Dear design office,

We thin young forest under contract and want to stop driving machines between the trees. We need a battery-electric heavy-lift drone that carries our hanging harvesting tool over the canopy and brings each cut stem to the road. We plan on 12 aircraft a year.

The tool weighs 60 kg, and with a tree the whole hanging load is 200 kg. It hangs on three lines, each ending in a steel ring of 10 mm wire, 50 mm inside. Any one line may end up holding everything. Each ring must drop within a second on command, stay held if the power fails, and be freed by hand on the ground.

The tool must be placed beside a trunk, so the aircraft should move sideways with its body level, in winds up to 10 m/s. We need five minutes of loaded hover per charge. One person in gloves changes the batteries without tools, so no pack may weigh more than 8 kg. We work in rain.

With the rotors turning it may measure no more than 7 m across, because we land on forest roads. It touches down at up to 0.5 m/s, without the load. A single failed low-voltage supply must not stop the motors in flight, but the operator must be able to cut all of them by radio.

Our base has a lathe, a mill and hand tools, and no composites room. We want to change a damaged arm or leg there ourselves. We aim at 80,000 euros for parts and labour per aircraft.

Kind regards,
Head of operations

The designer's answer:

**What the air, the load and the ground ask**

- Hover: my mass budget for the empty aircraft is 125 kg, but the tally of pieces and leads runs higher. I size thrust for 154 kg plus 200 kg of load: 354 · 9.81 / 6 / cos 20° = 616 N from each of six leaning rotors. Manoeuvres get 1.5 times that, 924 N.
- Load: 1,962 N on any one hook.
- Landing: I allow three times the standing load, 154 · 9.81 = 1.5 kN on one of three feet.
- Wind: a rigid two-blade rotor rocks its seat twice a turn, by an estimated 65 N m at 13 m/s.

**Moving sideways without tipping**

1. *Six rotors, leaning 20° by turns left and right.* Six speeds then set three forces and three moments, so the body can stay level. Four upright rotors within 7 m could be 2.8 m across and would need less power, but they must tip the aircraft to move it. The lean costs 6 percent of thrust (1/cos 20°).

2. *1.9 m rotors on a 4.3 m circle.* That makes 6.2 m over the tips and leaves about 280 mm between neighbouring swept circles where they lean toward each other. Rotors of 1.5 m would need 27 percent more induced power (1.9/1.5).

3. *Direct-drive outrunners.* Hover takes an estimated 42 N m at 1,705 rpm, or 7.5 kW a shaft. The motor gives 45 N m rated and 75 peak. A geared motor would be smaller, but adds six gearboxes to lubricate and inspect. Torque goes from the drum through a spider into the blade clamp, so the shaft carries only thrust and moment. Its two 6006 bearings stand 36 mm apart: 65 N m / 0.036 m = 1.8 kN each, against a static rating of about 8 kN. With the thrust added, (13 / 2)³ million turns last some 2,700 h.

**Arms that lift, rock and land**

4. *Arms rise 14.5°.* The low blade tips then pass 1.18 m over the ground. Level arms would bring them down to 0.7 m.

5. *Tapered shells of 1 mm aluminium 5052.* Carbon laminate would be lighter, but 72 arms a year would need moulds and curing, which the price aim and your workshop speak against. The cone narrows from 222 to 106 mm. Landing is its worst case: 1.06 kN across the arm at 1.955 m gives 2.07 kN m, and on 38,400 mm³ that is 54 MPa, against a yield of 193. The taper keeps the stress nearly even along the inner arm, and a parallel 222 mm tube would need over a quarter more skin.

6. *Bonded seams and ends.* Straps lie behind the seams at crest and keel. The skin laps 30 mm over a milled root spigot and a cast tip. Rivets at both ends stop peel and hold the arm in hover if a bond there fails: at the root, the worse end, 1.2 kN m puts up to 1.4 kN on one of 14, against 2.2 kN in shear. Welds would soften the sheet and work in fatigue at each load pick-up.

7. *A cast tip.* Cone end, slanted oval and motor boss are one A356 casting, with walls of 2.5 to 3 mm and a 1.8 mm lip, so no joint lies where the rotor rocks the shallowest section. One casting serves both hands of lean.

8. *A six-sided hub.* Six 12 mm walls of 7075 stand between 3 mm decks. At full thrust each arm loads each deck with 868 N · 1.905 m / 0.267 m = 6.2 kN. Four M6 screws a side could slip under that, so the joints are dowelled and bonded too.

9. *Three feet on strut tripods.* A foot on a beam from the hub would bring 1.5 kN · 2.1 m = 3.2 kN m into it. Instead two 35 mm carbon tubes run from each foot to the arm tips and one 25 mm tube to the battery carrier. The upper tubes take 1.1 kN each. At 100 GPa they buckle at about 7 kN. The legs stand between the three load lines.

**Energy that one person can carry**

10. *Six packs, one under each arm.* Twelve modules of 51.8 V and 10 Ah hold 6.2 kWh. A single pack would weigh some 37 kg. Each box slides on a T-rail onto a socket with floating contacts and locks by a sprung plunger. The carrier hangs from the hub by three posts, twelve rods and the release posts.

11. *104 V.* Hover draws 50 kW / 104 V = 480 A, or 80 A a pack. At 52 V it would be 960 A. Each pack has its own 175 A fuse and contactor.

**Letting go only when told**

12. *Three over-centre hooks.* An electromagnet would drop the load when power fails. Here a link holds the hook shut with its crank 8° past centre, against a pin. With the whole load on one hook the link takes 1,962 N · 6.5 / 39.9 = 320 N. Opening then needs an estimated 7 N m, against 11 at the servo's stall. The crank's 114° at 300°/s takes 0.4 s. A tab on the link opens it by hand.

13. *Two stop loops on separate 12 V supplies.* Either one holds all six contactors, so one dead supply does not stop the motors. The radio opens both, each by two relays in series on that loop's own supply, because a single relay that welds would keep the contactors in. A third supply feeds the releases, which stay live.

**How the pieces are made, at 12 aircraft a year**

- Arm shells and straps: pressed from sheet. The shells part on the upright plane, because the root's lobes would lock top and bottom halves in the press.
- Motor seats: investment cast, then milled; the hollow's core draws out along the arm.
- Root flanges (6061) and hub walls (7075): milled.
- Motor bases and drums (6061), spiders and blade clamps (7075): turned and milled. Shafts: 42CrMo4, with ground bearing seats.
- Decks, carrier and avionics plates: laser-cut sheet. Drive brackets and battery walls are also bent.
- Battery trays and lids, ribs, grip cups and bus cover: printed PA12, as moulds would not pay.
- Hooks: 42CrMo4. Links and cheeks: 7075.
- Bought: motor kits, bearings, drives, blades, strut tubes, rod ends, cell modules, connectors, servos and avionics. At this volume that serves the price better than developing them.

**From carrier to rotors**

1. Fit rails, sockets, bus plates, fuses and drives to the carrier.
2. Add posts and hub, swing in the hanger rods, slide in the releases and close the upper deck.
3. Bond each arm in a jig, lay in its lead and slide the ribs over it. Plug it in and bolt it on from outside with ten M8 screws. Fit the motors.
4. Pin on struts and feet, then fit the avionics stack and its gasketed hatch.
5. Slide in the batteries and fit the rotors. The arming plug goes in last.

Motor leads loop below the drives, rise through the hub and run inside the arms, with a connector at each end of the arm. An 8 mm rope tethers the first flights.

**Against the brief**

- 200 kg on three rings: the 10 mm wire fits the 13 mm throat, and hook and link are sized for all of it on one line (hook's lip: 1,962 N · 8.5 mm / 161 mm³ = 103 MPa, against some 415 even annealed); to be proof-loaded.
- Release within a second: 0.4 s at rated speed, but slower while opening takes 7 N m from a servo rated at 3.7; to be worked out and tested under load. Held without power: met, as the load turns the crank shut with 320 N · 3.2 mm = 1 N m. Freed by hand: the tab is there, but the force to turn the dead servo back is to be tested.
- 7 m across: met, 6.2 m.
- Five minutes' hover: about six, using four fifths of the charge (6.2 · 0.8 / 50 h); to be tested.
- Level sideways flight in 10 m/s: the lean gives up to 3 · 308 N · sin 20° = 316 N sideways. The drag of aircraft, tool and tree has to be worked out; to be tested.
- Packs under 8 kg: met, about 6.2 kg, changed without tools. Strap and lock knob are yet to be tried in gloves.
- Rain: hatch gasketed, hub and arms drained, drives sealed. The battery lids still need a gasket; to be tested.
- Touchdown at 0.5 m/s: to be tested. The legs are rigid, with only 3 mm of rubber. Stopping in that takes 0.5² / (2 · 0.003) = 42 m/s², with gravity over five times the standing load, where I allow three. Unless arms and struts prove to give enough, the feet need thicker pads.
- One dead supply, and the radio stop: provided for by the two loops and their paired relays; to be tested.
- Arm or leg changed at your base: met, with hand tools and a spare.
- 80,000 euros: not costed; parts and hours must be added up before release. Pressed sheet, printed nylon and bought drives serve it.

Weak spots that stay open: hover uses 42 of 45 rated N m, and 1.5 times the thrust needs 2,090 of 2,100 rpm. The whole load on one line pulls 0.33 m off centre and takes the two nearest motors to about 48 N m. We need motors with more torque and speed. The mass is over my budget; where it can come down has to be worked out.

Weak spots I do not accept: There is one flight controller; a second must take over the drives if it fails. How a failure is recognised and how the drives change over have to be worked out, and then tested. The releases are not linked, so if one jams, the tool must pay off its line. Each line needs a second way to let go, on another supply; how it holds without power, and its weight, have to be worked out. The arm bonds depend on careful surface preparation, and no arm has been fatigue tested. We will fatigue test one, to set a service life, and proof-load every arm before it flies.

The model that follows does not have the stronger motors, the battery gaskets, the second flight controller or the second way to let go yet. We will not hand over an aircraft until they are in and the tests named above are passed.

design.py (build123d, millimetres) builds the pieces and their assembly, and ends with product, the parts list, where each made piece names the folder of its shop programs. Part 1 of 4:

FILE: design.py
"""Six-rotor forest-thinning drone, 6.2 m over the blade tips, for 200 kg of hanging load."""

import math
from functools import cache

from build123d import *


# ---- Layout. Arm 1 points along +x, the nose along -y.
MOTOR_R = 2150
BLADE_R = 950
RISE = 14.5  # of the arms
LEAN = 20  # of each rotor, about its arm and away from its foot
HANDS = (1, -1) * 3  # 1: leans to the left of its arm and turns clockwise
ROTOR_POSE = (0, 60, 120, 0, 60, 120)
FOOT_R = 2345
PLATE = 3  # decks, carrier and brackets
THIN = 2  # hatch and stack plates
LEAD_IN = 0.5
PIN_PLAY = 0.05  # of a bought pin in its reamed hole
CLEAR = {3: 3.4, 4: 4.5, 5: 5.5, 6: 6.6, 8: 9}  # clearance holes by thread
# Every screw in a tapped hole goes in with medium thread locker, but for those that carry current; all nuts lock or are jammed.

# ---- Hub
HUB_R = 245  # to the faces that the arms are bolted on
HUB_Z = 930
WALL_H, WALL_T = 264, 12
WALL_WINDOW = (216, 218, 62)
MITRE_GAP = 0.1
DECK_R = 253
DECK_Z = HUB_Z - WALL_H / 2 - PLATE  # underside of the lower deck
TOP_Z = HUB_Z + WALL_H / 2  # underside of the upper deck
DECK_SCREWS = (-75, -25, 25, 75)  # along each wall
DECK_TAP = (15, 19)  # depth of thread and of hole
WALL_DOWELS, WALL_DOWEL = (-100, 100), (4, 10, 0.1)  # along each wall; diameter, length, play in the deck
OPENING_D, HATCH_D, HATCH_PCD = 330, 360, 345
GASKET_T, GASKET_SQUEEZE = 1, 0.2
WEEP_D, DECK_WEEP_R = 4, 190  # hub and arms are shut above and drained below
ARM_PLUG_R, ARM_PLUG_D = 150, 32
SOCKET_FLANGE, SOCKET_UP, SOCKET_DOWN, ARM_PLUG_L, ARMING_L = 3, 16, 22, 48, 45  # of the round connectors
SIGNAL_R = 140  # one grommet over each battery socket
CONVERTER = (90, 46, 22)
CONVERTER_R, CONVERTER_PITCH = 103, 60
INTERFACE_D, INTERFACE_PCD, INTERFACE_UP = 150, 104, 10
INTERFACE_PLUG_R, INTERFACE_RIM = 66, {"pack": 9, "drive": -8, "release": 30, "supply": 90}  # angle of the first plug of each kind
INTERFACE_TURN = 150  # of the line between its channels A and B; the inner plugs lie along and across that line
INTERFACE_PLUGS = {"stack A": (16, 0), "stack B": (-14, 0), "arming A": (-18, -27), "arming B": (-18, 27), "receiver A": (-5, -27), "receiver B": (-5, 27), "computer": (22, -27), "beacon": (22, 27)}
BOARD_T = 1.6

# ---- Arm: a round cone whose root flares into lobes, with scoops for the bolts between them
FLANGE = (280, 262, 16)  # width, height, corner
FLANGE_T, ROOT_FILLET = 8, 4  # the skin begins past the fillet at the foot of the flange's spigot
ROOT_BOLTS = [(side * u, v) for u, v in ((120, 116), (118, 90), (118, -90), (98, -114)) for side in (1, -1)]
BELLY_BOLTS = [(42, -120), (-42, -120)]  # either side of the keel, where the lift pulls on the skin
ROOT_DOWELS = [(123, 0), (-123, 0)]
ROOT_X = HUB_R + FLANGE_T + ROOT_FILLET
ROOT_D, TIP_D = 222, 106  # of the cone, at the flange and at the motor
FLARE = 270
LOBES = (110, 116, 131, 141, 138, 129, 125, 129, 136, 135, 131, 128, 127)  # radii of the root, from its side up to its crest
BELLY_LOBES = (*LOBES[:7], 122, 118, 116, 117, 122, 125)  # and down to its keel, past the scoop for a belly bolt
SKIN = 1
SKIN_GAP = 0.6  # between the two halves, and to the seat's shoulder; the epoxy fills it flush
BOND, LAP = 0.2, 30  # the epoxy's thickness; how far the skin lies over the flange's spigot and the seat's lip
LAP_INSET = SKIN + BOND  # of spigot, lip and straps, under the arm's outside
SEAM_STRAP_W, SEAM_STRAP_T, SEAM_STRAP_GAP = 30, 0.5, 5  # bonded behind the seams at crest and keel; it ends so far from spigot and lip
SEAM_STRAP_END, SEAM_STRAP_TAPER = 10, 60  # it narrows to each end, and so hands its load back to the skin by degrees
SPIGOT_WALL = 4  # at the rivets; it thins toward its end
RIVET_D, RIVET_HOLE, RIVET_HEAD, RIVET_BULB = 4.8, 4.9, (9.5, 1.5), (6.4, 4)  # as set
RIVET_EDGE, RIVET_SKEW = 18, 0.4  # from the skin's end; what the spigot's taper adds to the grip across a hole
ROOT_RIVET_ANGLES = (-79, -60, -34, -11, 11, 53, 79)  # up from each side, on the flats between lobes and scoops
TIP_JOINT_X = 1840  # the skin ends where the arm is still round, and the cast motor seat carries the cone on
TIP_RUN = 160  # the cone runs on so far before joint or seat cuts it
TIP_WALL, TIP_EDGE, TIP_FILLET = 2.5, 1, 1.5  # of the casting; radii of its outside edge and its inside corner
TIP_LIP_WALL = 1.8  # the lip widens with the cone, so that the closed skin locks it in
BELLY_HOLE = 36
RIBS_X = (750, 1200, 1650)
RIB_W, RIB_T, RIB_GLUE = 16, 2, 0.15
RIB_NOTCH = (5, SEAM_STRAP_W + 2)  # depth and width, over each seam strap
PLUG_WAY = 40  # in seat and ribs, for the plug of the arm's lead
SEAT_T, SEAT_D, SEAT_DROP = 13, 144, 4  # its top lies so far under the arm's axis
TAIL_T = 3  # of the oval that closes the slanted tip
TAIL_TOP = TAIL_T - SEAT_T
SEAT_PILOT, SEAT_RECESS, SEAT_SLIP, SEAT_WEEP_X = 100, 3, 0.3, 30
SEAT_FILLET, MOUNT_TOP = 2, -9  # where the boss meets the cone; the spot face under it, for the tip mount
MOTOR_PCD = 120  # 6 x M8
LEAD_X, TIP_SOCKET_UP, TIP_SOCKET_EARS = -97, 7, 54  # the arm's lead ends in a socket under the motor
MOTOR_PLUG, LEAD_POT = (23, 24), (92, 120)  # height and reach of the angled plug; radius and angle where its lead enters the winding
MOTOR_PLUG_Z = TAIL_TOP + TIP_SOCKET_UP

# ---- Motor, from the top of its seat
BASE_D, BASE_H, BASE_FLOOR = 144, 62, 5
BASE_POCKET = (64, 137)
BASE_FILLET = 5  # at the foot of the bearing tube, which the rotor rocks twice a turn
BASE_SPIGOT, BASE_COLLAR_D, BASE_LIP_D = 2, 150, 48
DRAIN_D, DRAIN_Z = 6, 9
BEARING, BEARING_BALL = (30, 55, 13), 7.1  # 6006
BEARINGS_Z = (10, 46)
BEARING_TOP = BEARINGS_Z[1] + BEARING[2]
WAVE_H, CLIP_T, CLIP_GROOVE = 2.4, 2, (58, 2.15)  # groove to DIN 472
CLIP_Z = BEARINGS_Z[0] - WAVE_H - CLIP_T  # the wave washer stands on the circlip and presses the lower outer ring, through both rows of balls, against the lip
STATOR_D, STATOR_Z, STATOR_H, SLOTS = 196, 36, 26, 36
COIL_R, COIL_END = (79, 93), 7
MAGNET_RING, POLES = (198, 207, 214), 42  # over the magnets, yoke inside, yoke outside
GLUE = 0.1  # on the diameter
DRUM_D, DRUM_Z, DRUM_TOP = 220, 26, 74
MAGNET_TOP = STATOR_Z + STATOR_H + 1
DRUM_GROOVE = (66, 2, 1)  # height, width, depth; it takes the balancing paste
RIM_PCD, RIM_T, RIM_PILOT_H, RIM_SLIP = 208, 4, 3, 0.15
SPIDER_TOP = DRUM_TOP + RIM_T
SPIDER_HUB_D, SPIDER_HUB_T, SPOKE_W = 104, 12, 16
SPIDER_WINDOW = (104, 188, 7)  # inner and outer diameter, corner
SPIDER_NOSE_D = 37
SHAFT_SEAT_D, SHAFT_TIGHT, SHAFT_HEAD = 32, 0.06, (44, 4)
SHAFT_BORE, SHAFT_HOLLOW = 17, (22, 16)  # the wider bore, and the height where it ends
SHAFT_THREAD, SHAFT_RELIEF, SHAFT_END = (25, 1.5), (22.6, 9.5, 12), -1  # M25 x 1.5 for a KM5 nut
SHAFT_WAIST = 29.6
SLIP = 0.03  # a pilot's clearance, off the shaft
NUT, SHAFT_WASHER = (38, 7), (36, 25.1, 2)  # a DIN 988 support ring gives the inner ring its full abutment

# ---- Rotor
CLAMP_D, CLAMP_H, CLAMP_PCD = 102, 20, 84  # the halves close face to face, under six bolts at 20 N m
CLAMP_POCKET, CLAMP_RECESS = (26, 36, 3.5), 4.5  # length, width, corner; depth of the seat for the shaft's head
CLAMP_SINK = (14, 8.4)  # for the bolts' heads
SHANK_D, SHANK_NIP, SHANK_END = 26, 0.04, 60  # each blade ends in a metal ferrule, which the closed clamp nips
COLLAR, COLLAR_PLAY = (12.8, 30, 4), 0.1  # length, height, corner; its flats lie between the pocket's sides and set the pitch
COLLAR_PLACE, POCKET_PLACE = 0.045, 0.02  # plus or minus, of each flat and each side from the blade's axis
BLADE_Z = SPIDER_TOP + CLAMP_H
BLADE = [(56, 25, 25, 24), (110, 44, 23, 24), (180, 80, 19, 22), (260, 96, 15, 19), (420, 90, 11, 14), (600, 74, 8, 11), (780, 56, 6, 8.5), (890, 42, 4, 7.5), (BLADE_R, 22, 2.5, 7)]  # radius, chord, thickness, pitch

# ---- Legs
EYE_H, EYE_BALL, EYE_W, EYE_NOSE = 42, 15.88, 12, 26  # M8 rod end: stud, ball, its width, and from the ball to the plug
FORK, FORK_BORE = EYE_W + 0.1, 8.1
LUG_NEAR, LUG_FAR, LUG_W = 12, 18, 22  # from the middle of a fork to the screw's head and to its tip
UPPER_TUBE, RADIAL_TUBE = (35, 32), (25, 22)
PLUG_CONE, PLUG_COLLAR, PLUG_NOSE_D = 42, 3, 15
PLUG_LAP, PLUG_GLUE, PLUG_WALL, PLUG_TAP = 60, 0.3, 2.5, (20, 25)
PLUG_OUT = EYE_NOSE + PLUG_CONE + PLUG_COLLAR
MOUNT_NECK, MOUNT_HEAD_D, MOUNT_NOSE_D = 32, 62, 34
MOUNT_Z = (-56, -63, -71, -96)  # end of the neck, of the cone, of the rim, of the dome
MOUNT_DOME_R = 30
MOUNT_BALL_Z, MOUNT_FORK_Z, MOUNT_FLAT = -83, -69, (14, -73)
MOUNT_SCREWS, MOUNT_TAP, MOUNT_SINK = [(0, 9), (0, -9)], (14, 18), 13.5
FOOT_D, FOOT_T, FOOT_H, FOOT_PAD = 96, 5, 32, 3
FOOT_BALL_Z = 20  # over the pad
FOOT_UPPER, FOOT_RADIAL = (10, 27), -27
POST_R, POST_D, POST_TAP = 225, 16, (18, 23)
CLEVIS_X, CLEVIS_T, CLEVIS_H = (-34, 41), 8, 33
CLEVIS_BALL, CLEVIS_SCREW_X = (30, -22), -25

# ---- Battery carrier and boxes
BOX = (232, 168, 208)  # to the underside of the lid
BOX_R, BOX_CORNER, BOX_WALL, BOX_SKIN = 286, 8, 2, 0.8
SEAM_GAP = 0.1  # between the two walls, for the weld
RIM_H, RIM_PLAY, RIM_SCREW_Z, SIDE_SCREW_X = 17, 0.1, 11, 101
CARRIER_Z = 576
BOX_Z = CARRIER_Z + PLATE
CARRIER_R, CARRIER_WEB = 405, 264
CARRIER_WINDOW = (290, 43, 194, 58, 12)  # middle, length, width, corner
HANGER_D, HANGER_Y, HANGER_X = 4, 90, (312, 208)  # at the carrier, abreast of the box's centre of mass, and at the deck
HANGER_STUB, HANGER_BEND_R, HANGER_THREAD, HANGER_OUT = 11, 8, 14, 7  # from a plate to the bend, and how far the end stands out past it
HANGER_BAR_W, HANGER_SLOT_TURN, HANGER_SWING = 18, 3, 8  # each rod swings about its head into an open slot of the carrier
RAIL_X, RAIL_L, RAIL_PITCH = 265, 160, 60  # the box lies on 60 mm of carrier before it meets the rail
RAIL_STEM, RAIL_HEAD, RAIL_PLAY = (14, 4), (24, 3), 0.4
RAIL_NOSE = (14, 3, 1)  # length of its taper, what that takes off each side, and the chamfer on top
SLOT_MOUTH = (16, 3, 1.2)  # length of the slot's flare, and how far it opens sideways and down, and up
BOX_BED = 10  # top of the floor's ribs and bosses
BOX_RIBS, FENCE_H = (-68, -42, 42, 68), 22
MODULE, MODULE_AT = (110, 76, 190), (24, 40.5)  # its pouches are stacked along x
MODULE_PLAY, SWELL_ROOM, SWELL_PAD = 1.5, 11, (14, 156, 12)  # free at each side; the foam at its inner end takes up its tolerance, and lets it swell by 7 percent
MODULE_POLES = (16, 150, 8)  # apart from the middle, height, length
GRIP, WINDOW_R = (33, 125, 80, 66), 3  # depth, width, height and middle of the recess behind the strap; low, so that the box does not cock
GRIP_BAR = (52, 4)  # round-edged, behind the strap
STRAP, STRAP_SCREW_Y = (50, 204), 14
LOCK_X, LOCK_PIN, LOCK_TRAVEL, LOCK_THREAD = 100, 6, 5, (10, 1)  # an index plunger, from the middle of the box
LOCK_BUSH, LOCK_RAMP = (12, 8, 10), 25  # the ramp presses the pin down, until it springs into the bush
LOCK_BUSH_X = LOCK_X + RAIL_PLAY  # right over the pin when the box is pushed against its stop
BOSS_D, PILOT_D = 9, 2.8  # for 3.5 mm thread-forming screws
SMALL_CLEAR_D, SMALL_PILOT_D = 3.3, 2.3  # for 2.9 mm ones
PACK_PLUG, PACK_NOSE, PACK_FLOAT = (44, 48, 22), (38, 15, 18), 1.5  # the nose stands free in the plug and its contacts float, so that only the rail locates the box
PACK_PLUG_X = -BOX[0] / 2 + BOX_WALL + PACK_PLUG[0] / 2
PACK_PLUG_EARS = [(10, 29), (10, -29)]
CONTACTOR_AT, FUSE_AT = (-78, 57), (-78, -57)
AMMETER, AMMETER_X, AMMETER_EYE, AMMETER_EARS = (20, 14, 70), -57, (12, 60), [(0, 18), (0, -18)]  # round the lead from fuse to contactor
UNIT_EARS, EAR_T = [(27, 0), (-27, 0)], 5
CONTACTOR, FUSE_HOLDER, POLE_X = (40, 58), (44, 26, 32), 12
MONITOR, MONITOR_X, MONITOR_DROP = (64, 130), -78, 11
MONITOR_HOLES = [(sx * 26, sy * 59) for sx in (1, -1) for sy in (1, -1)]
MONITOR_PLUGS = {"bus": (-24, 22), "coil": (-8, 57), "precharge": (0, -57), "left": (25, 6), "right": (25, 40), "current": (10, 57)}
FOAM = (100, 150, 12)

# ---- Power distribution and drives, between and under the boxes
SOCKET, SOCKET_PITCH = (57, 48, 32), 32
SOCKET_X = BOX_R - BOX[0] / 2 - PACK_FLOAT - SOCKET[0] / 2
INSULATOR, INSULATOR_R = (20, 60), 28
BUS_D, BUS_T, BUS_EYE, BUS_PCD = 132, 5, 20, 110
BUS_TURNS = (7.5, 37.5)  # of the battery's and the drive's terminal on the plus plate; the minus plate lies face down
BUS_WINDOW = (30, 22)  # radius, diameter
MINUS_Z = BOX_Z + INSULATOR[1]
PLUS_Z = MINUS_Z + BUS_T + INSULATOR[1]
LUG_REACH, LUG_PALM, LUG_T, LUG_DROP, LUG_WASHER_T = 23, 11, 2, 20, 0.5
DC_R = BUS_PCD / 2 + LUG_REACH
FUSE, FUSE_STUD = (20, 30), 13
COVER_R, COVER_T, COVER_H, COVER_FOOT_R = 95, 1.5, 169, 105  # inside
COVER_FIN, COVER_TUBE, COVER_ARCH = (68, 1.2, 50), (18, 15, 5), (9.5, 20)  # inner radius, thickness and lower end; outside, bore and lower end; width and height
BRACKET_R, BRACKET_W, BRACKET_H, BRACKET_LEG = 100, 44, 104, 26
BRACKET_HOLES = [(82, 11), (82, -11)]
BEND_R, CLINCH_HOLE = 3, 5.4
DRIVE, DRIVE_FINS, DRIVE_FAN = (26, 88, 96), (12, 2, 8), (60, 15)
DRIVE_HOLES = [(sy * 13, sz * 26) for sy in (1, -1) for sz in (1, -1)]
DRIVE_GLANDS = {"phases": (30, 26), "plus": (-30, 12), "minus": (-15, 12), "signal": (0, 8)}  # place, diameter
GLAND_H = 10
DRIVE_Z = CARRIER_Z - BRACKET_H / 2
SENSOR_Z = CARRIER_Z - BRACKET_H - PLATE
SENSOR_HUB_D = 124
CAMERA, CAMERA_Y, CAMERA_PITCH = (96, 26, 26), -18, 70
RANGER, RANGER_Y, RANGER_PITCH = (50, 24, 26), 22, 36
SENSOR_HOLE = 10

# ---- Load release, in its own plane from the hook's pivot
HOOK_AT = (322, 612)
RELEASE_POST, RELEASE_POST_X = (30, 20), -77
RELEASE_SCREWS, RELEASE_TAP = (-8, 8), (15, 19)
RELEASE_BOLTS = (0, 110)
RELEASE_SLOTS = [(55, 82), (141, 34)]  # middle, length
RELEASE_SLOT_W = 16
RELEASE_LEAD_R = 205  # one grommet in the deck passes both leads with their plug
CHEEK_T = 2.5
CHEEK = [(-92, -28), (-50, -28), (-38, -41), (24, -41), (24, 20), (16, 128), (-92, 128)]
CHEEK_WINDOW = (36, 52, 8)
THROAT = (6.5, -17, 13)  # middle, top centre, width; for a ring of 10 mm wire, 50 inside
LIP_Y, LIP_TIP = -28, 17
HOOK = [(12, 12), (-12, 12), (-51, -6), (-51, -19), (-24, -22), (-14, -39), (9, -39), (LIP_TIP, -35), (LIP_TIP, LIP_Y), (-2, LIP_Y), (-2, -13), (12, -12)]
HOOK_T, HOOK_Z, HOOK_PIN = 8, -6, 10
TAIL = (-44, -12)  # the link's pin on the hook
CRANK_AT, CRANK_R, PAST_CENTRE, CRANK_SWING = (-22, 64), 18, 8, 114
CRANK_TURN = -math.degrees(math.atan2(CRANK_AT[0] - TAIL[0], CRANK_AT[1] - TAIL[1])) - PAST_CENTRE  # from straight down, when shut
CRANK_PIN = tuple(Vector(CRANK_AT) + Vector(0, -CRANK_R).rotate(Axis.Z, CRANK_TURN))[:2]
LINK_L, LINK_W, LINK_PIN, LINK_SHOULDER = math.dist(TAIL, CRANK_PIN), 11, 4, 3
LINK_TURN = math.degrees(math.atan2(CRANK_PIN[1] - TAIL[1], CRANK_PIN[0] - TAIL[0]))
LINK_PIN_HEAD = (7, 3)
STOP_D, STOP_ALONG = 6, 15  # beside the link, so far from the crank's pin
STOP_AT = tuple(Vector(CRANK_PIN) + Vector(-STOP_ALONG, (LINK_W + STOP_D) / 2).rotate(Axis.Z, LINK_TURN))[:2]
LATCH_SENSOR, LATCH_SENSOR_GAP, LATCH_SENSOR_PAST = (5, 25), 0.8, 2.5  # it stands past the crank's pin, whose head covers half its face only from 5 degrees past centre
LATCH_SENSOR_AT = tuple(Vector(CRANK_PIN) + Vector(-LATCH_SENSOR_PAST, 0).rotate(Axis.Z, CRANK_TURN))[:2]
TAB, TAB_EYE, TAB_EYE_D = [(52, 0), (70, -60)], (64, -40), 3  # on the link, from its lower pin; pressed down, it opens the hook without current
SPRING_EYE = tuple(Vector(TAIL) + Vector(TAB_EYE).rotate(Axis.Z, LINK_TURN))[:2]
SPRING_PIN_AT, SPRING, SPRING_FREE = (6, 118), (9.5, 1.1, 30), 44  # outside, wire, coils; it pulls the link home against a dead servo
SPRING_L = math.dist(SPRING_EYE, SPRING_PIN_AT) - (LINK_W + STOP_D) / 2
SERVO, SERVO_AXIS, SERVO_EARS = (30, 66, 40, 10), 16, (83, 3, 75.5, 17)  # width, length, below and above the ears; ears' length, thickness, pitches
SERVO_MID = SERVO[1] / 2 - SERVO_AXIS
SERVO_HOLES = [(sx * SERVO_EARS[3] / 2, SERVO_MID + sy * SERVO_EARS[2] / 2) for sx in (1, -1) for sy in (1, -1)]
CHEEK_OUT = RELEASE_POST[1] / 2 + CHEEK_T
SERVO_Z = -CHEEK_OUT - SERVO_EARS[1]
SPLINE_D, SPLINE_TOP, CRANK_TOP = 8, 15.9, HOOK_Z + HOOK_T - SERVO_Z
HOOK_PLAY = 0.2
BUSH_D, BUSH_BORE = 18, 10.2
BUSHES = (RELEASE_POST[1] / 2 + HOOK_Z - HOOK_PLAY, RELEASE_POST[1] / 2 - HOOK_Z - HOOK_T - HOOK_PLAY)

# ---- Avionics stack
DECK_TOP = TOP_Z + PLATE
HATCH_Z = DECK_TOP + GASKET_T - GASKET_SQUEEZE
BUFFER, STANDOFF_L = (15, 15), 90
TIER_D = (150, 176, 104)
TIER_POSTS = (60, 40)  # radius of the lower and the upper standoffs
TIER_Z = [HATCH_Z + THIN + BUFFER[1] + k * (THIN + STANDOFF_L) for k in range(3)]
COMPUTER, COMPUTER_PITCH = (100, 66, 44), 76
AUTOPILOT, AUTOPILOT_PITCH = (92, 44, 18), 70
MODEM, MODEM_Y, MODEM_PITCH = (64, 30, 48), 56, 44
RECEIVER, RECEIVER_Y, RECEIVER_PITCH = (60, 26, 38), -56, 44
WHIP_R, WHIP_L, WHIP_LEAN, SMA_HOLE = 42, 135, 36, 6.5
MAST, MAST_TAP, PUCK = (10, 115), (12, 15), (55, 16)
MAST_LEAD_AT = (14, 14)
HARNESS_AT, HARNESS_D, HARNESS_WAY_R = (104, 18), 32, 8
HARNESS_LEADS = {"stack A": 6, "stack B": 6, "camera": 4, "computer": 4, "ranger": 4, "receiver A": 3, "receiver B": 3}  # the first in the middle of the gland, the others round it
ARMING_AT, ARMING_D = (0, -108), 20
BEACON_AT, BEACON = (58, -100), (36, 85, 26)  # diameter, height, lens
SWITCH_AT, SWITCH_D, SWITCH_BACK = (-62, -98), 32, 42

# ---- Cables
PHASE_D, PIGTAIL_D, DC_D, SUPPLY_D, SIGNAL_D, ROPE_D = 21, 16, 7.5, 6, 4, 8
GROMMET, SMALL_GROMMET, PHASE_GROMMET = (25, 19), (12, 8), (44, 31)  # hole, bore; the largest is split, and its hole passes an arm socket

LOW = (Align.CENTER, Align.CENTER, Align.MIN)
HIGH = (Align.CENTER, Align.CENTER, Align.MAX)
TAN30 = math.tan(math.radians(30))


def polar(radius, angle):
    return radius * math.cos(math.radians(angle)), radius * math.sin(math.radians(angle))


def circle_of(count, radius, first=0):
    return [polar(radius, first + 360 / count * k) for k in range(count)]


def turned_by(angle, points):
    return [tuple(Vector(*p).rotate(Axis.Z, angle))[:2] for p in points]


def all_round(count, points, first=0):
    return [p for k in range(count) for p in turned_by(first + 360 / count * k, points)]


def pair(pitch, y=0):
    return [(pitch / 2, y), (-pitch / 2, y)]


def half_section(points):
    """The face between (radius, z) points, to revolve about Z."""
    with BuildSketch(Plane.XZ, mode=Mode.PRIVATE) as section:
        Polygon(*points, align=None)
    return section.sketch


# ---- The frames that the pieces stand in
ARM_WAY = Vector(math.cos(math.radians(RISE)), 0, math.sin(math.radians(RISE)))


def arm_axis(x):
    return Vector(ROOT_X, 0, HUB_Z) + ARM_WAY * ((x - ROOT_X) / ARM_WAY.X)


def arm_radius(x):
    return (ROOT_D + (TIP_D - ROOT_D) * (x - ROOT_X) / (MOTOR_R - ROOT_X)) / 2


def across_arm(x):
    return Plane(arm_axis(x), x_dir=(0, 1, 0), z_dir=ARM_WAY)


def seat_plane(hand):
    up = Vector(0, 0, 1).rotate(Axis.X, -hand * LEAN)
    return Plane(arm_axis(MOTOR_R) - up * SEAT_DROP, x_dir=ARM_WAY - up * ARM_WAY.dot(up), z_dir=up)


TAPER = (ROOT_D - TIP_D) / 2 / (MOTOR_R - ROOT_X) * ARM_WAY.X  # radius lost for each mm along the axis
ARMS = [Rot(0, 0, 60 * k) for k in range(6)]
LEGS = [Rot(0, 0, 90 + 120 * k) for k in range(3)]
GAPS = [Rot(0, 0, 30 + 120 * k) for k in range(3)]
SEATS = [arm * seat_plane(hand).location for arm, hand in zip(ARMS, HANDS)]
ROTORS = [seat * Rot(0, 0, pose) for seat, pose in zip(SEATS, ROTOR_POSE)]
FLANGE_FACE = Plane((HUB_R, 0, HUB_Z), x_dir=(0, 1, 0), z_dir=(1, 0, 0))
FLANGES = [arm * FLANGE_FACE.location for arm in ARMS]
BOXES = [arm * Pos(BOX_R, 0, BOX_Z) for arm in ARMS]
RELEASES = [gap * Plane((HOOK_AT[0], 0, HOOK_AT[1]), x_dir=(1, 0, 0), z_dir=(0, -1, 0)).location for gap in GAPS]
FEET = [leg * Pos(FOOT_R, 0, FOOT_PAD) for leg in LEGS]
CLEVISES = [leg * Pos(POST_R, 0, CARRIER_Z) for leg in LEGS]
OVER = Rot(180, 0, 0)

# A fork's frame has the ball at its origin and the screw's head toward +y.
TIP_FORKS = [seat * Pos(0, 0, MOUNT_BALL_Z) * Rot(0, 0, -90) for seat in SEATS]
UPPER_RUN = (FEET[0].inverse() * TIP_FORKS[2]).position - Vector(*FOOT_UPPER, FOOT_BALL_Z)
FORK_TURN = math.degrees(math.atan2(UPPER_RUN.Y, UPPER_RUN.X))  # each fork of a foot faces its strut
FOOT_FORKS = [Pos(FOOT_UPPER[0], -FOOT_UPPER[1], FOOT_BALL_Z) * Rot(0, 0, -FORK_TURN), Pos(*FOOT_UPPER, FOOT_BALL_Z) * Rot(0, 0, FORK_TURN + 180), Pos(FOOT_RADIAL, 0, FOOT_BALL_Z)]
STRUTS = [(TIP_FORKS[k], FEET[(k - 1) // 2] * FOOT_FORKS[(k - 1) % 2]) for k in range(6)]
STRUTS += [(clevis * Pos(CLEVIS_BALL[0], 0, CLEVIS_BALL[1]), foot * FOOT_FORKS[2]) for clevis, foot in zip(CLEVISES, FEET)]
UPPER_L, RADIAL_L = [(top.position - low.position).length - 2 * PLUG_OUT for top, low in (STRUTS[0], STRUTS[6])]


def eye_frame(fork, other):
    """A rod end in its fork, with its stud toward the strut's other end."""
    out = (fork.position - other.position).normalized()
    return Plane(fork.position, x_dir=Plane(fork).y_dir.cross(out), z_dir=out).location


FORKS = [fork for strut in STRUTS for fork in strut]
EYES = [eye_frame(*ends) for strut in STRUTS for ends in (strut, strut[::-1])]


# ======== Arm
def skin_point(x, angle, lobe):
    rise = math.sin(math.radians(angle)) * ARM_WAY.Z
    cone = arm_radius(x) / (math.sqrt(1 - rise**2) + TAPER * rise)
    flare = max(0, 1 - (x - ROOT_X) / FLARE) ** 2
    reach = cone + flare * (lobe - cone * arm_radius(ROOT_X) / arm_radius(x))
    return arm_axis(x) + Vector(0, *polar(reach, angle))


def skin_curve(x, inset=0):
    """The arm's left half across x, from belly to crest, so far under its outside."""
    steps = len(LOBES) - 1
    spokes = [(90 * k / steps, LOBES[k] if k > 0 else BELLY_LOBES[-k]) for k in range(-steps, steps + 1)]

    def through(points):
        ways = [Vector(0, (points[1] - points[0]).length, 0), Vector(0, -(points[-1] - points[-2]).length, 0)]
        return Edge.make_spline(points, ways, parameters=list(range(len(points))), scale=False)

    points = [skin_point(x, *spoke) for spoke in spokes]
    outside, sunk = through(points).geom_adaptor(), []
    for k, (point, spoke) in enumerate(zip(points, spokes)):
        normal = Vector(outside.DN(k, 1)).cross(skin_point(x + 1, *spoke) - point).normalized()
        across = Vector(0, normal.Y, normal.Z)
        sunk.append(point - across * (inset / across.length**2))
    return through(sunk)


def along_arm(section):
    """Lofts section(x) through the flare, and on along the cone."""
    rows = [section(ROOT_X + FLARE * k / 4) for k in range(5)]
    return Solid.make_loft(rows).fuse(Solid.make_loft([rows[-1], section(TIP_JOINT_X + TIP_RUN)], ruled=True))


@cache
def half_layer(inset, thickness):
    """The left half of a sheet that lies so far under the arm's outside."""
    def section(x):
        outside, inside = skin_curve(x, inset), skin_curve(x, inset + thickness)
        return Wire([outside, Edge.make_line(outside @ 1, inside @ 1), inside, Edge.make_line(inside @ 0, outside @ 0)])

    return along_arm(section)


def on_skin(x, angle, side):
    """A place on the arm's outside, so many degrees up from its side, with z pointing out."""
    spoke = (len(LOBES) - 1) * (1 + angle / 90)
    curve, ahead = [skin_curve(at).geom_adaptor() for at in (x, x + 1)]
    here = Vector(curve.Value(spoke))
    out = Vector(curve.DN(spoke, 1)).cross(Vector(ahead.Value(spoke)) - here)
    return Plane((x, side * here.Y, here.Z), z_dir=(out.X, side * out.Y, out.Z)).location


def on_tip_lap(angle):
    """A place on the cone over the seat's lip, in a frame whose z is the arm's axis, from the seat's shoulder."""
    return Rot(0, 0, angle) * Plane((arm_radius(TIP_JOINT_X) + TAPER * RIVET_EDGE, 0, -RIVET_EDGE), z_dir=(1, 0, TAPER)).location


# The tip's rivets stand twice the seat's roll apart, so that the same holes set either hand of lean.
SEAT_ROLL = math.degrees(math.atan(math.tan(math.radians(LEAN)) / ARM_WAY.X))
TIP_RIVETS = {side: [across_arm(TIP_JOINT_X).location * on_tip_lap(90 - 90 * side + k * SEAT_ROLL) for k in (-3, -1, 1, 3)] for side in (1, -1)}
ROOT_RIVETS = {side: [on_skin(ROOT_X + RIVET_EDGE, angle, side) for angle in ROOT_RIVET_ANGLES] for side in (1, -1)}
ARM_WEEPS = {side: on_skin(ROOT_X + 2 * WEEP_D, -86, side) for side in (1, -1)}  # at the low end of the belly, beside the seam, through skin and spigot
SPIGOT_HOLES, SPIGOT_WEEPS = [[FLANGE_FACE.location.inverse() * place for place in places] for places in (ROOT_RIVETS[1] + ROOT_RIVETS[-1], ARM_WEEPS.values())]
SPIGOT_WAY, SPIGOT_TOP = Vector(0, ARM_WAY.Z, ARM_WAY.X), FLANGE_T + ROOT_FILLET + LAP
LAP_HOLE_DEPTH = 2 * SPIGOT_WALL


@cache
def make_arm_shell(side):
    """One side of an arm, from the root flange's spigot to the motor seat's lip."""
    half = half_layer(0, SKIN).split(Plane.XZ.offset(-SKIN_GAP / 2), Keep.BOTTOM)
    with BuildPart() as shell:
        add(half if side > 0 else half.mirror(Plane.XZ))
        split(bisect_by=across_arm(TIP_JOINT_X).offset(-SKIN_GAP), keep=Keep.BOTTOM)
        with Locations(*ROOT_RIVETS[side], *TIP_RIVETS[side]):
            Hole(RIVET_HOLE / 2, LAP_HOLE_DEPTH)
        with Locations(ARM_WEEPS[side]):
            Hole(WEEP_D / 2, LAP_HOLE_DEPTH)
    return shell.part


@cache
def make_seam_strap(level):
    """Joins the two shells from inside, along the crest (1) or the keel (-1)"""
    keel, crest = split(half_layer(LAP_INSET, SEAM_STRAP_T), Plane.XZ.offset(-SEAM_STRAP_W)).solids().sort_by(Axis.Z)
    root = ROOT_X + LAP + SEAM_STRAP_GAP
    tip = across_arm(TIP_JOINT_X).from_local_coords((0, level * arm_radius(TIP_JOINT_X), -LAP - SEAM_STRAP_GAP)).X
    with BuildPart() as strap:
        add(crest if level > 0 else keel)
        with BuildSketch():
            edge = [(tip, SEAM_STRAP_END / 2), (tip - SEAM_STRAP_TAPER, SEAM_STRAP_W / 2), (root + SEAM_STRAP_TAPER, SEAM_STRAP_W / 2), (root, SEAM_STRAP_END / 2)]
            Polygon(*edge, *[(x, -y) for x, y in edge[::-1]], align=None)
        extrude(amount=2 * HUB_Z, mode=Mode.INTERSECT)
        mirror(about=Plane.XZ)
    return strap.part


def root_outline(z, inset):
    """The arm's section at this height of the flange, so far under its outside."""
    half = FLANGE_FACE.to_local_coords(skin_curve(HUB_R + z, inset))
    return Face(Wire([half, half.mirror(Plane.YZ)]))


def spigot_bore():
    return root_outline(FLANGE_T + ROOT_FILLET + RIVET_EDGE, LAP_INSET + SPIGOT_WALL)


@cache
def make_root_flange():
    """Milled in one with the spigot that the skin is bonded and riveted to; the bore runs along the arm."""
    sections, bore = [root_outline(z, LAP_INSET) for z in (0, SPIGOT_TOP / 2, SPIGOT_TOP)], spigot_bore()
    with BuildPart() as flange:
        with BuildSketch():
            RectangleRounded(*FLANGE)
        extrude(amount=FLANGE_T)
        loft(sections)
        fillet(flange.faces().filter_by(Plane.XY).group_by(Axis.Z)[1][0].inner_wires()[0].edges(), ROOT_FILLET)
        extrude(bore, amount=SPIGOT_TOP, dir=SPIGOT_WAY, both=True, mode=Mode.SUBTRACT)
        with Locations(*ROOT_BOLTS, *BELLY_BOLTS):
            Hole(CLEAR[8] / 2, FLANGE_T)
        with Locations(*ROOT_DOWELS):
            Hole((8 + PIN_PLAY) / 2, FLANGE_T)
        with Locations(*SPIGOT_HOLES):
            Hole(RIVET_HOLE / 2, LAP_HOLE_DEPTH)
        with Locations(*SPIGOT_WEEPS):
            Hole(WEEP_D / 2, LAP_HOLE_DEPTH)
    return flange.part


@cache
def make_arm_rib(x):
    """Holds the skin round; it is slid over the arm's lead, which it carries in its eye"""
    rim = arm_radius(x) - SKIN - RIB_GLUE
    narrow, eye = rim - RIB_W * TAPER, PLUG_WAY / 2
    with BuildPart() as rib:
        revolve(half_section([(eye + 1, 0), (rim, 0), (narrow, RIB_W), (narrow - RIB_T, RIB_W), (narrow - RIB_T, RIB_T), (eye + 3, RIB_T), (eye + 3, 10), (eye + 1, 10), (eye, 9), (eye, 1)]), Axis.Z)
        with PolarLocations((rim + eye) / 2, 6):
            Hole((rim + eye) / 5)
        with PolarLocations(rim, 2, 90):
            Box(2 * RIB_NOTCH[0], RIB_NOTCH[1], RIB_W, align=LOW, mode=Mode.SUBTRACT)
    return rib.part


TIP_SOCKET_HOLES = [(LEAD_X, side * TIP_SOCKET_EARS / 2) for side in (1, -1)]

# The motor seat is drawn with x along the arm, and its origin in the middle of the motor's face.
SEAT_TILT = math.degrees(math.asin(ARM_WAY.dot(seat_plane(1).z_dir)))
SEAT_FACE = Plane.XY.rotated((0, SEAT_TILT, 0))
TIP_AXIS = Axis(SEAT_FACE.offset(SEAT_DROP).origin, (1, 0, 0))
TIP_JOINT = (TIP_JOINT_X - MOTOR_R) / ARM_WAY.X
TIP_SHOULDER = Plane(TIP_AXIS.position, x_dir=(0, 1, 0), z_dir=TIP_AXIS.direction).offset(TIP_JOINT)
TIP_LIP_HOLES = [TIP_SHOULDER.location * on_tip_lap(turn + k * SEAT_ROLL) for turn in (0, 180) for k in (-4, -2, 0, 2, 4)]  # the skin covers the two that a hand leaves free


def tip_section(*rows):
    """Half of the cone's section; each row is a place along the arm and a depth under its outside."""
    with BuildSketch(Plane(TIP_AXIS.position), mode=Mode.PRIVATE) as section:
        Polygon((rows[0][0], 0), (rows[-1][0], 0), *[(x, TIP_D / 2 - inset - TAPER * x) for x, inset in rows[::-1]], align=None)
    return section.sketch


@cache
def tip_room():
    """The casting's hollow, whose core draws out along the arm."""
    with BuildPart() as room:
        revolve(tip_section((TIP_JOINT - LAP, LAP_INSET + TIP_LIP_WALL), (TIP_RUN, TIP_WALL)), TIP_AXIS)
        split(bisect_by=SEAT_FACE.offset(-SEAT_T), keep=Keep.BOTTOM)
        fillet(room.faces().filter_by(SEAT_FACE).edges(), TIP_FILLET)
    return room.part


@cache
def tip_casting(stock=0):
    """Cone, oval and boss before they are machined, with so much stock on the motor's face."""
    with BuildPart() as casting:
        revolve(tip_section((TIP_JOINT, 0), (TIP_RUN, 0)), TIP_AXIS)
        split(bisect_by=SEAT_FACE.offset(TAIL_TOP), keep=Keep.BOTTOM)
        fillet(casting.faces().filter_by(SEAT_FACE).edges(), TIP_EDGE)
        with Locations(SEAT_FACE.offset(-SEAT_T)):
            Cylinder(SEAT_D / 2, SEAT_T + stock, align=LOW)
        below, above, _ = casting.faces().filter_by(SEAT_FACE).group_by(SEAT_FACE.location.z_axis)
        fillet(above.edges().filter_by(GeomType.CIRCLE) + below.edges().filter_by(GeomType.ELLIPSE), SEAT_FILLET)
        revolve(tip_section((TIP_JOINT - LAP, LAP_INSET), (TIP_JOINT, LAP_INSET)), TIP_AXIS)
        add(tip_room(), mode=Mode.SUBTRACT)
    return casting.part


@cache
def make_motor_seat():
    """The arm's slanted tip, cast in one with the motor's boss, so that no joint lies where the rotor's moment works the shallow section."""
    with BuildPart() as seat:
        add(tip_casting())
        with Locations(SEAT_FACE):
            Cylinder(SEAT_PILOT / 2, SEAT_RECESS, align=HIGH, mode=Mode.SUBTRACT)
            with Locations((0, 0, MOUNT_TOP)):
                Cylinder(BELLY_HOLE / 2, TIP_D, align=HIGH, mode=Mode.SUBTRACT)  # for the tip mount
            with PolarLocations(MOTOR_PCD / 2, 6, 30):
                Hole(8 / 2, SEAT_T)
            with Locations(*[(*at, -SEAT_RECESS) for at in MOUNT_SCREWS]):
                CounterSinkHole(CLEAR[6] / 2, MOUNT_SINK / 2, SEAT_T, counter_sink_angle=90)
            with Locations((LEAD_X, 0)):
                Hole(PLUG_WAY / 2, SEAT_T)
            with Locations(*TIP_SOCKET_HOLES):
                Hole(3 / 2, SEAT_T)
            with Locations((SEAT_WEEP_X, 0)):
                Hole(WEEP_D / 2, SEAT_T)  # for rain that comes down the hollow shaft
        with Locations(*TIP_LIP_HOLES):
            Hole(RIVET_HOLE / 2, LAP_HOLE_DEPTH)
    return seat.part


# ======== Hub
WALL_EDGE_HOLES, WALL_DOWEL_HOLES = [[((u, side * WALL_H / 2, WALL_T / 2), (0, -side, 0)) for u in row for side in (1, -1)] for row in (DECK_SCREWS, WALL_DOWELS)]
WALL_DOWEL_DEPTH = WALL_DOWEL[1] - PLATE + 1
DECK_HOLES, DECK_DOWELS = [all_round(6, [(HUB_R - WALL_T / 2, u) for u in row]) for row in (DECK_SCREWS, WALL_DOWELS)]
POST_HOLES = circle_of(3, POST_R, 90)
RELEASE_HOLES = all_round(3, [(HOOK_AT[0] + RELEASE_POST_X + x, 0) for x in RELEASE_SCREWS], 30)
RELEASE_LEADS = circle_of(3, RELEASE_LEAD_R, 30)
HANGER_FEET, HANGER_HEADS = [all_round(6, [(x, HANGER_Y), (x, -HANGER_Y)]) for x in HANGER_X]
CONVERTERS = [leg * Pos(CONVERTER_R, 0, DECK_Z + PLATE) * Rot(0, 0, 90) for leg in LEGS]
CONVERTER_HOLES = [tuple((place * Pos(at)).position)[:2] for place in CONVERTERS for at in pair(CONVERTER_PITCH)]
INTERFACE_HOLES = circle_of(6, INTERFACE_PCD / 2)
HATCH_HOLES = circle_of(12, HATCH_PCD / 2)
LOWER_POSTS, UPPER_POSTS = [circle_of(4, radius, 45) for radius in TIER_POSTS]


def holes(diameter, points):
    """A sketch of equal circles."""
    with BuildSketch(mode=Mode.PRIVATE) as circles:
        with Locations(*points):
            Circle(diameter / 2)
    return circles.sketch


def blind_hole(at, along, diameter, thread, depth, core):
    """A tapped hole: the thread at its major diameter, then the tap drill."""
    place = Plane(at, z_dir=along)
    return Solid.make_cylinder(diameter / 2, thread, place).fuse(Solid.make_cylinder(core / 2, depth, place))


@cache
def make_hub_wall():
    """One side of the hexagon, outer face down, mitred to its neighbours"""
    outer, inner = HUB_R * TAN30 - MITRE_GAP, (HUB_R - WALL_T) * TAN30 - MITRE_GAP
    with BuildPart() as wall:
        with BuildSketch(Plane.XZ):
            Polygon((-outer, 0), (outer, 0), (inner, WALL_T), (-inner, WALL_T), align=None)
        extrude(amount=WALL_H / 2, both=True)
        with BuildSketch():
            RectangleRounded(*WALL_WINDOW)
        extrude(amount=WALL_T, mode=Mode.SUBTRACT)
        with Locations(*ROOT_BOLTS, *BELLY_BOLTS, *ROOT_DOWELS):
            Hole(8 / 2)
        add([blind_hole(at, along, 6, *DECK_TAP, 5) for at, along in WALL_EDGE_HOLES], mode=Mode.SUBTRACT)
        add([Solid.make_cylinder(WALL_DOWEL[0] / 2, WALL_DOWEL_DEPTH, Plane(at, z_dir=along)) for at, along in WALL_DOWEL_HOLES], mode=Mode.SUBTRACT)
    return wall.part


@cache
def deck_outline():
    with BuildSketch(mode=Mode.PRIVATE) as deck:
        RegularPolygon(DECK_R, 6, major_radius=False, rotation=30)
        fillet(deck.vertices(), 20)
        add(holes(CLEAR[6], DECK_HOLES), mode=Mode.SUBTRACT)
        add(holes(WALL_DOWEL[0] + WALL_DOWEL[2], DECK_DOWELS), mode=Mode.SUBTRACT)
    return deck.sketch


@cache
def make_lower_deck():
    with BuildPart() as deck:
        with BuildSketch():
            add(deck_outline())
            add(holes(CLEAR[8], POST_HOLES), mode=Mode.SUBTRACT)
            add(holes(CLEAR[6], RELEASE_HOLES), mode=Mode.SUBTRACT)
            add(holes(ARM_PLUG_D + 0.5, circle_of(6, ARM_PLUG_R, 30)), mode=Mode.SUBTRACT)
            add(holes(GROMMET[0], circle_of(6, SIGNAL_R) + RELEASE_LEADS), mode=Mode.SUBTRACT)
            add(holes(CLEAR[4], CONVERTER_HOLES + HANGER_HEADS), mode=Mode.SUBTRACT)
            add(holes(WEEP_D, circle_of(3, DECK_WEEP_R, 90)), mode=Mode.SUBTRACT)
            add(holes(3, INTERFACE_HOLES), mode=Mode.SUBTRACT)
        extrude(amount=PLATE)
    return deck.part


@cache
def make_upper_deck():
    with BuildPart() as deck:
        with BuildSketch():
            add(deck_outline())
            Circle(OPENING_D / 2, mode=Mode.SUBTRACT)
            add(holes(3, HATCH_HOLES), mode=Mode.SUBTRACT)
        extrude(amount=PLATE)
    return deck.part


@cache
def make_hatch():
    with BuildPart() as hatch:
        with BuildSketch():
            Circle(HATCH_D / 2)
            add(holes(CLEAR[3], HATCH_HOLES), mode=Mode.SUBTRACT)
            add(holes(CLEAR[4], LOWER_POSTS), mode=Mode.SUBTRACT)
            add(holes(HARNESS_D + 0.5, [HARNESS_AT]), mode=Mode.SUBTRACT)
            add(holes(SWITCH_D + 0.5, [SWITCH_AT]), mode=Mode.SUBTRACT)
            add(holes(ARMING_D + 0.5, [ARMING_AT, BEACON_AT]), mode=Mode.SUBTRACT)
        extrude(amount=THIN)
    return hatch.part

@cache
def make_hatch_gasket():
    """Drawn free; the hatch squeezes it by a fifth"""
    with BuildPart() as gasket:
        with BuildSketch():
            Circle(HATCH_D / 2)
            Circle(OPENING_D / 2, mode=Mode.SUBTRACT)
            add(holes(CLEAR[3], HATCH_HOLES), mode=Mode.SUBTRACT)
        extrude(amount=GASKET_T)
    return gasket.part


@cache
def make_interface_board():
    """Carries three separate 12 V rails, two stop loops, the throttle lines and both CAN buses"""
    with BuildPart() as board:
        with BuildSketch():
            Circle(INTERFACE_D / 2)
            add(holes(3.2, INTERFACE_HOLES), mode=Mode.SUBTRACT)
        extrude(amount=BOARD_T)
    return board.part


# ======== Motor. Turned outlines are (radius, z).
BASE_SPIGOT_R = (SEAT_PILOT - SEAT_SLIP) / 2
BASE_FOOT = [(BASE_SPIGOT_R - LEAD_IN, -BASE_SPIGOT), (BASE_SPIGOT_R, LEAD_IN - BASE_SPIGOT), (BASE_SPIGOT_R, 0), (BASE_D / 2 - LEAD_IN, 0), (BASE_D / 2, LEAD_IN), (BASE_D / 2, STATOR_Z - 6), (BASE_COLLAR_D / 2, STATOR_Z - 3), (BASE_COLLAR_D / 2, STATOR_Z)]
BASE_HEAD = [(BASE_D / 2 - 1, BASE_H), (BASE_D / 2, BASE_H - 1), (BASE_D / 2, STATOR_Z), (BASE_COLLAR_D / 2, STATOR_Z)]
BASE_BORE = [(BEARING[1] / 2 + 1, -BASE_SPIGOT), (BEARING[1] / 2, 1 - BASE_SPIGOT), (BEARING[1] / 2, BEARING_TOP), (BASE_LIP_D / 2, BEARING_TOP), (BASE_LIP_D / 2, BASE_H)]
DRAINS = [((*polar(BASE_D / 2, turn), DRAIN_Z), (*polar(-1, turn), 0)) for turn in (0, 60, 120, 180, 240, 300)]


@cache
def make_motor_base():
    with BuildPart() as base:
        revolve(half_section(BASE_FOOT[:-1] + BASE_HEAD[::-1] + BASE_BORE[::-1]), Axis.Z)
        with BuildSketch(Plane.XY.offset(BASE_FLOOR)):
            Circle(BASE_POCKET[1] / 2)
            Circle(BASE_POCKET[0] / 2, mode=Mode.SUBTRACT)
        extrude(amount=BASE_H, mode=Mode.SUBTRACT)
        fillet(base.edges().filter_by_position(Axis.Z, BASE_FLOOR - 0.1, BASE_FLOOR + 0.1).sort_by(SortBy.LENGTH)[0], BASE_FILLET)
        with Locations((0, 0, CLIP_Z)):
            Cylinder(CLIP_GROOVE[0] / 2, CLIP_GROOVE[1], align=LOW, mode=Mode.SUBTRACT)
        with PolarLocations(MOTOR_PCD / 2, 6, 30):
            Hole(CLEAR[8] / 2)
        add([Solid.make_cylinder(DRAIN_D / 2, 6, Plane(at, z_dir=along)) for at, along in DRAINS], mode=Mode.SUBTRACT)
    return base.part


DRUM_OUTSIDE = [(DRUM_D / 2 - LEAD_IN, DRUM_Z), (DRUM_D / 2, DRUM_Z + LEAD_IN), (DRUM_D / 2, DRUM_TOP)]
DRUM_BORE = [((MAGNET_RING[2] + GLUE) / 2 + 1, DRUM_Z), ((MAGNET_RING[2] + GLUE) / 2, DRUM_Z + 1), ((MAGNET_RING[2] + GLUE) / 2, MAGNET_TOP), (MAGNET_RING[0] / 2, MAGNET_TOP), (MAGNET_RING[0] / 2, DRUM_TOP)]
RIM_HOLES = circle_of(6, RIM_PCD / 2)
CLAMP_HOLES = circle_of(6, CLAMP_PCD / 2, 30)


@cache
def make_rotor_drum():
    z, width, depth = DRUM_GROOVE
    with BuildPart() as drum:
        revolve(half_section(DRUM_OUTSIDE + DRUM_BORE[::-1]), Axis.Z)
        revolve(half_section([(DRUM_D / 2 - depth, z), (DRUM_D, z), (DRUM_D, z + width), (DRUM_D / 2 - depth, z + width)]), Axis.Z, mode=Mode.SUBTRACT)
        with Locations(*[(*at, DRUM_TOP) for at in RIM_HOLES]):
            Hole(5 / 2, DRUM_TOP - MAGNET_TOP)
    return drum.part


SPIDER_LOW, SPOKE_LOW, RIM_PILOT_R = SPIDER_TOP - SPIDER_HUB_T, DRUM_TOP - RIM_PILOT_H, (MAGNET_RING[0] - RIM_SLIP) / 2
SPIDER_UNDER = [(SPIDER_NOSE_D / 2, BEARING_TOP), (SPIDER_NOSE_D / 2, SPIDER_LOW), (SPIDER_HUB_D / 2 - 4, SPIDER_LOW), (SPIDER_HUB_D / 2 + 1, SPOKE_LOW), (RIM_PILOT_R - LEAD_IN, SPOKE_LOW), (RIM_PILOT_R, SPOKE_LOW + LEAD_IN), (RIM_PILOT_R, DRUM_TOP), (DRUM_D / 2, DRUM_TOP), (DRUM_D / 2, SPIDER_TOP)]
SPIDER_BORE = [(SHAFT_SEAT_D / 2, BEARING_TOP), (SHAFT_SEAT_D / 2, SPIDER_TOP - 1), (SHAFT_SEAT_D / 2 + 1, SPIDER_TOP)]


@cache
def spider_windows():
    inner, outer, corner = SPIDER_WINDOW
    with BuildSketch(mode=Mode.PRIVATE) as windows:
        Circle(outer / 2)
        Circle(inner / 2, mode=Mode.SUBTRACT)
        with PolarLocations(outer / 4, 6):
            Rectangle(outer * 0.6, SPOKE_W, mode=Mode.SUBTRACT)
        fillet(windows.vertices(), corner)
    return windows.sketch


@cache
def make_rotor_spider():
    """The shaft's nut clamps it between the shaft's head and the upper bearing. Its windows pass the cooling air, and the key for the motor's screws."""
    with BuildPart() as spider:
        revolve(half_section(SPIDER_UNDER + SPIDER_BORE[::-1]), Axis.Z)
        extrude(spider_windows(), amount=SPIDER_TOP, dir=(0, 0, 1), mode=Mode.SUBTRACT)
        with Locations(*RIM_HOLES):
            Hole(CLEAR[5] / 2)
        with Locations(*CLAMP_HOLES):
            Hole(8 / 2)
    return spider.part


SHAFT_TOP, SHAFT_STEP = SPIDER_TOP + SHAFT_HEAD[1], BEARING_TOP + 1


def shaft_outline(stock=0):
    """From the threaded end up to the head; stock: left a side on the bearing seats for grinding."""
    thread, seat, waist, press, head = SHAFT_THREAD[0] / 2, BEARING[0] / 2 + stock, SHAFT_WAIST / 2, (SHAFT_SEAT_D + SHAFT_TIGHT) / 2, (SHAFT_HEAD[0] - SLIP) / 2
    start, lower_end = SHAFT_RELIEF[2], BEARINGS_Z[0] + BEARING[2]
    return [(thread - 1, SHAFT_END), (thread, SHAFT_END + 1), (thread, start), (seat - LEAD_IN, start), (seat, start + LEAD_IN), (seat, lower_end), (waist, lower_end + 1), (waist, BEARINGS_Z[1] - 1), (seat, BEARINGS_Z[1]),
            (seat, SHAFT_STEP), (press - LEAD_IN, SHAFT_STEP), (press, SHAFT_STEP + 1.5), (press, SPIDER_TOP), (head, SPIDER_TOP), (head, SHAFT_TOP - LEAD_IN), (head - LEAD_IN, SHAFT_TOP)]


@cache
def make_motor_shaft():
    """Carries thrust and moment only: the torque goes from the spider straight into the blade clamp"""
    (relief, low, high), (hollow, floor) = SHAFT_RELIEF, SHAFT_HOLLOW
    with BuildPart() as shaft:
        revolve(half_section(shaft_outline() + [(hollow / 2, SHAFT_TOP), (hollow / 2, floor), (SHAFT_BORE / 2, floor), (SHAFT_BORE / 2, SHAFT_END)]), Axis.Z)
        revolve(half_section([(relief / 2, low), (BEARING[0], low), (BEARING[0], high), (relief / 2, high)]), Axis.Z, mode=Mode.SUBTRACT)
    return shaft.part


INNER_SPACER = (36, BEARING[0] + 0.2, BEARINGS_Z[1] - BEARINGS_Z[0] - BEARING[2])


@cache
def make_sleeve(outside, bore, length):
    with BuildPart() as sleeve:
        Cylinder(outside / 2, length, align=LOW)
        Hole(bore / 2)
    return sleeve.part


@cache
def make_clamp_half():
    """Two of them close on each other round the blades' ferrules, whose collars bear on the ends of the pocket."""
    with BuildPart() as half:
        Cylinder(CLAMP_D / 2, CLAMP_H, align=LOW)
        Cylinder(SHAFT_HEAD[0] / 2, CLAMP_RECESS, align=LOW, mode=Mode.SUBTRACT)
        with BuildSketch():
            RectangleRounded(*CLAMP_POCKET)
        extrude(amount=CLAMP_H, mode=Mode.SUBTRACT)
        with Locations((0, 0, CLAMP_H)):
            Cylinder(SHANK_D / 2, CLAMP_D + 2, rotation=(0, 90, 0), mode=Mode.SUBTRACT)
        with Locations(*[Pos(at) * OVER for at in CLAMP_HOLES]):
            CounterBoreHole(CLEAR[8] / 2, CLAMP_SINK[0] / 2, CLAMP_SINK[1])
    return half.part


# ======== Legs
MOUNT_NECK_LINE = [(MOUNT_NECK / 2 - LEAD_IN, MOUNT_TOP), (MOUNT_NECK / 2, MOUNT_TOP - LEAD_IN), (MOUNT_NECK / 2, MOUNT_Z[0]), (MOUNT_HEAD_D / 2, MOUNT_Z[1]), (MOUNT_HEAD_D / 2, MOUNT_Z[2])]


def fork_bore(fork, near, far):
    """The screw's way through a fork: clear in the near lug, tapped in the far one."""
    across = Plane(fork.position, z_dir=Plane(fork).y_dir)
    return [Solid.make_cylinder(FORK_BORE / 2, near, across), Solid.make_cylinder(8 / 2, far, across.offset(-far))]


@cache
def make_tip_mount():
    """Reaches through the belly of the motor seat to its boss, so that the thin wall takes no landing load."""
    with BuildPart() as mount:
        with BuildSketch(Plane.XZ):
            with BuildLine():
                Polyline((MOUNT_NOSE_D / 2, MOUNT_Z[3]), (0, MOUNT_Z[3]), (0, MOUNT_TOP), *MOUNT_NECK_LINE)
                RadiusArc(MOUNT_NECK_LINE[-1], (MOUNT_NOSE_D / 2, MOUNT_Z[3]), MOUNT_DOME_R)
            make_face()
        revolve(axis=Axis.Z)
        with Locations((0, 0, MOUNT_FORK_Z)):
            Box(FORK, MOUNT_HEAD_D + 2, 40, align=HIGH, mode=Mode.SUBTRACT)
        with Locations((MOUNT_FLAT[0] + 20, 0, MOUNT_FLAT[1])):
            Box(40, MOUNT_HEAD_D, 40, align=HIGH, mode=Mode.SUBTRACT)  # under the screw's head
        add(fork_bore(Pos(0, 0, MOUNT_BALL_Z) * Rot(0, 0, -90), MOUNT_HEAD_D, MOUNT_HEAD_D), mode=Mode.SUBTRACT)
        add([blind_hole((*at, MOUNT_TOP), (0, 0, -1), 6, *MOUNT_TAP, 5) for at in MOUNT_SCREWS], mode=Mode.SUBTRACT)
    return mount.part


def plug_outline(tube):
    """(nose end, lap end), each from its tip to the collar; z = 0 bears on the tube."""
    outside, lap, nose = tube[0] / 2, (tube[1] - PLUG_GLUE) / 2, PLUG_COLLAR + PLUG_CONE
    return [(PLUG_NOSE_D / 2, nose), (outside, PLUG_COLLAR), (outside, 0)], [(lap - 1, -PLUG_LAP), (lap, 1 - PLUG_LAP), (lap, 0), (outside, 0)]


def plug_bore(tube):
    return tube[1] - 1 - 2 * PLUG_WALL


@cache
def make_strut_plug(tube):
    nose, lap = plug_outline(tube)
    with BuildPart() as plug:
        revolve(half_section([(0, nose[0][1]), *nose, *lap[-2::-1], (0, -PLUG_LAP)]), Axis.Z)
        Cylinder(plug_bore(tube) / 2, PLUG_LAP, align=HIGH, mode=Mode.SUBTRACT)
        add(blind_hole((0, 0, nose[0][1]), (0, 0, -1), 8, *PLUG_TAP, 6.8), mode=Mode.SUBTRACT)
    return plug.part


@cache
def fork_lugs():
    with BuildSketch(mode=Mode.PRIVATE) as lugs:
        for side, reach in ((1, LUG_NEAR), (-1, LUG_FAR)):
            with Locations((0, side * (reach + FORK / 2) / 2)):
                RectangleRounded(LUG_W, reach - FORK / 2, 2)
    return lugs.sketch


@cache
def make_foot():
    with BuildPart() as foot:
        Cylinder(FOOT_D / 2, FOOT_T, align=LOW)
        for fork in FOOT_FORKS:
            extrude(Pos(0, 0, -FOOT_BALL_Z) * fork * fork_lugs(), amount=FOOT_H)
        for fork in FOOT_FORKS:
            add(fork_bore(fork, LUG_NEAR, LUG_FAR), mode=Mode.SUBTRACT)
    return foot.part


@cache
def make_foot_pad():
    with BuildPart() as pad:
        Cylinder(FOOT_D / 2 - 2, FOOT_PAD, align=LOW)
    return pad.part


@cache
def make_hub_clevis():
    with BuildPart() as clevis:
        with BuildSketch():
            with Locations((sum(CLEVIS_X) / 2, (LUG_NEAR - LUG_FAR) / 2)):
                RectangleRounded(CLEVIS_X[1] - CLEVIS_X[0], LUG_NEAR + LUG_FAR, 2)
        extrude(amount=-CLEVIS_T)
        extrude(Pos(CLEVIS_BALL[0], 0) * fork_lugs(), amount=-CLEVIS_H)
        Hole(CLEAR[8] / 2)
        with Locations((CLEVIS_SCREW_X, 0)):
            Hole(6 / 2)
        add(fork_bore(Pos(CLEVIS_BALL[0], 0, CLEVIS_BALL[1]), LUG_NEAR, LUG_FAR), mode=Mode.SUBTRACT)
    return clevis.part


# ======== Battery carrier, distribution and drive frame
POST_L = DECK_Z - BOX_Z
RAIL_HOLES = [(k * RAIL_PITCH, 0) for k in (-1, 0, 1)]
INSULATOR_HOLES = circle_of(3, INSULATOR_R)
BUS_HOLES = [at for turn in BUS_TURNS for at in circle_of(6, BUS_PCD / 2, turn)]
LOCK_HOLES = circle_of(6, BOX_R + LOCK_X)
COVER_HOLES = circle_of(3, COVER_FOOT_R, 30)


@cache
def make_carrier_post():
    with BuildPart() as post:
        Cylinder(POST_D / 2, POST_L, align=LOW)
        add([blind_hole((0, 0, z), (0, 0, way), 8, *POST_TAP, 6.8) for z, way in ((0, 1), (POST_L, -1))], mode=Mode.SUBTRACT)
    return post.part
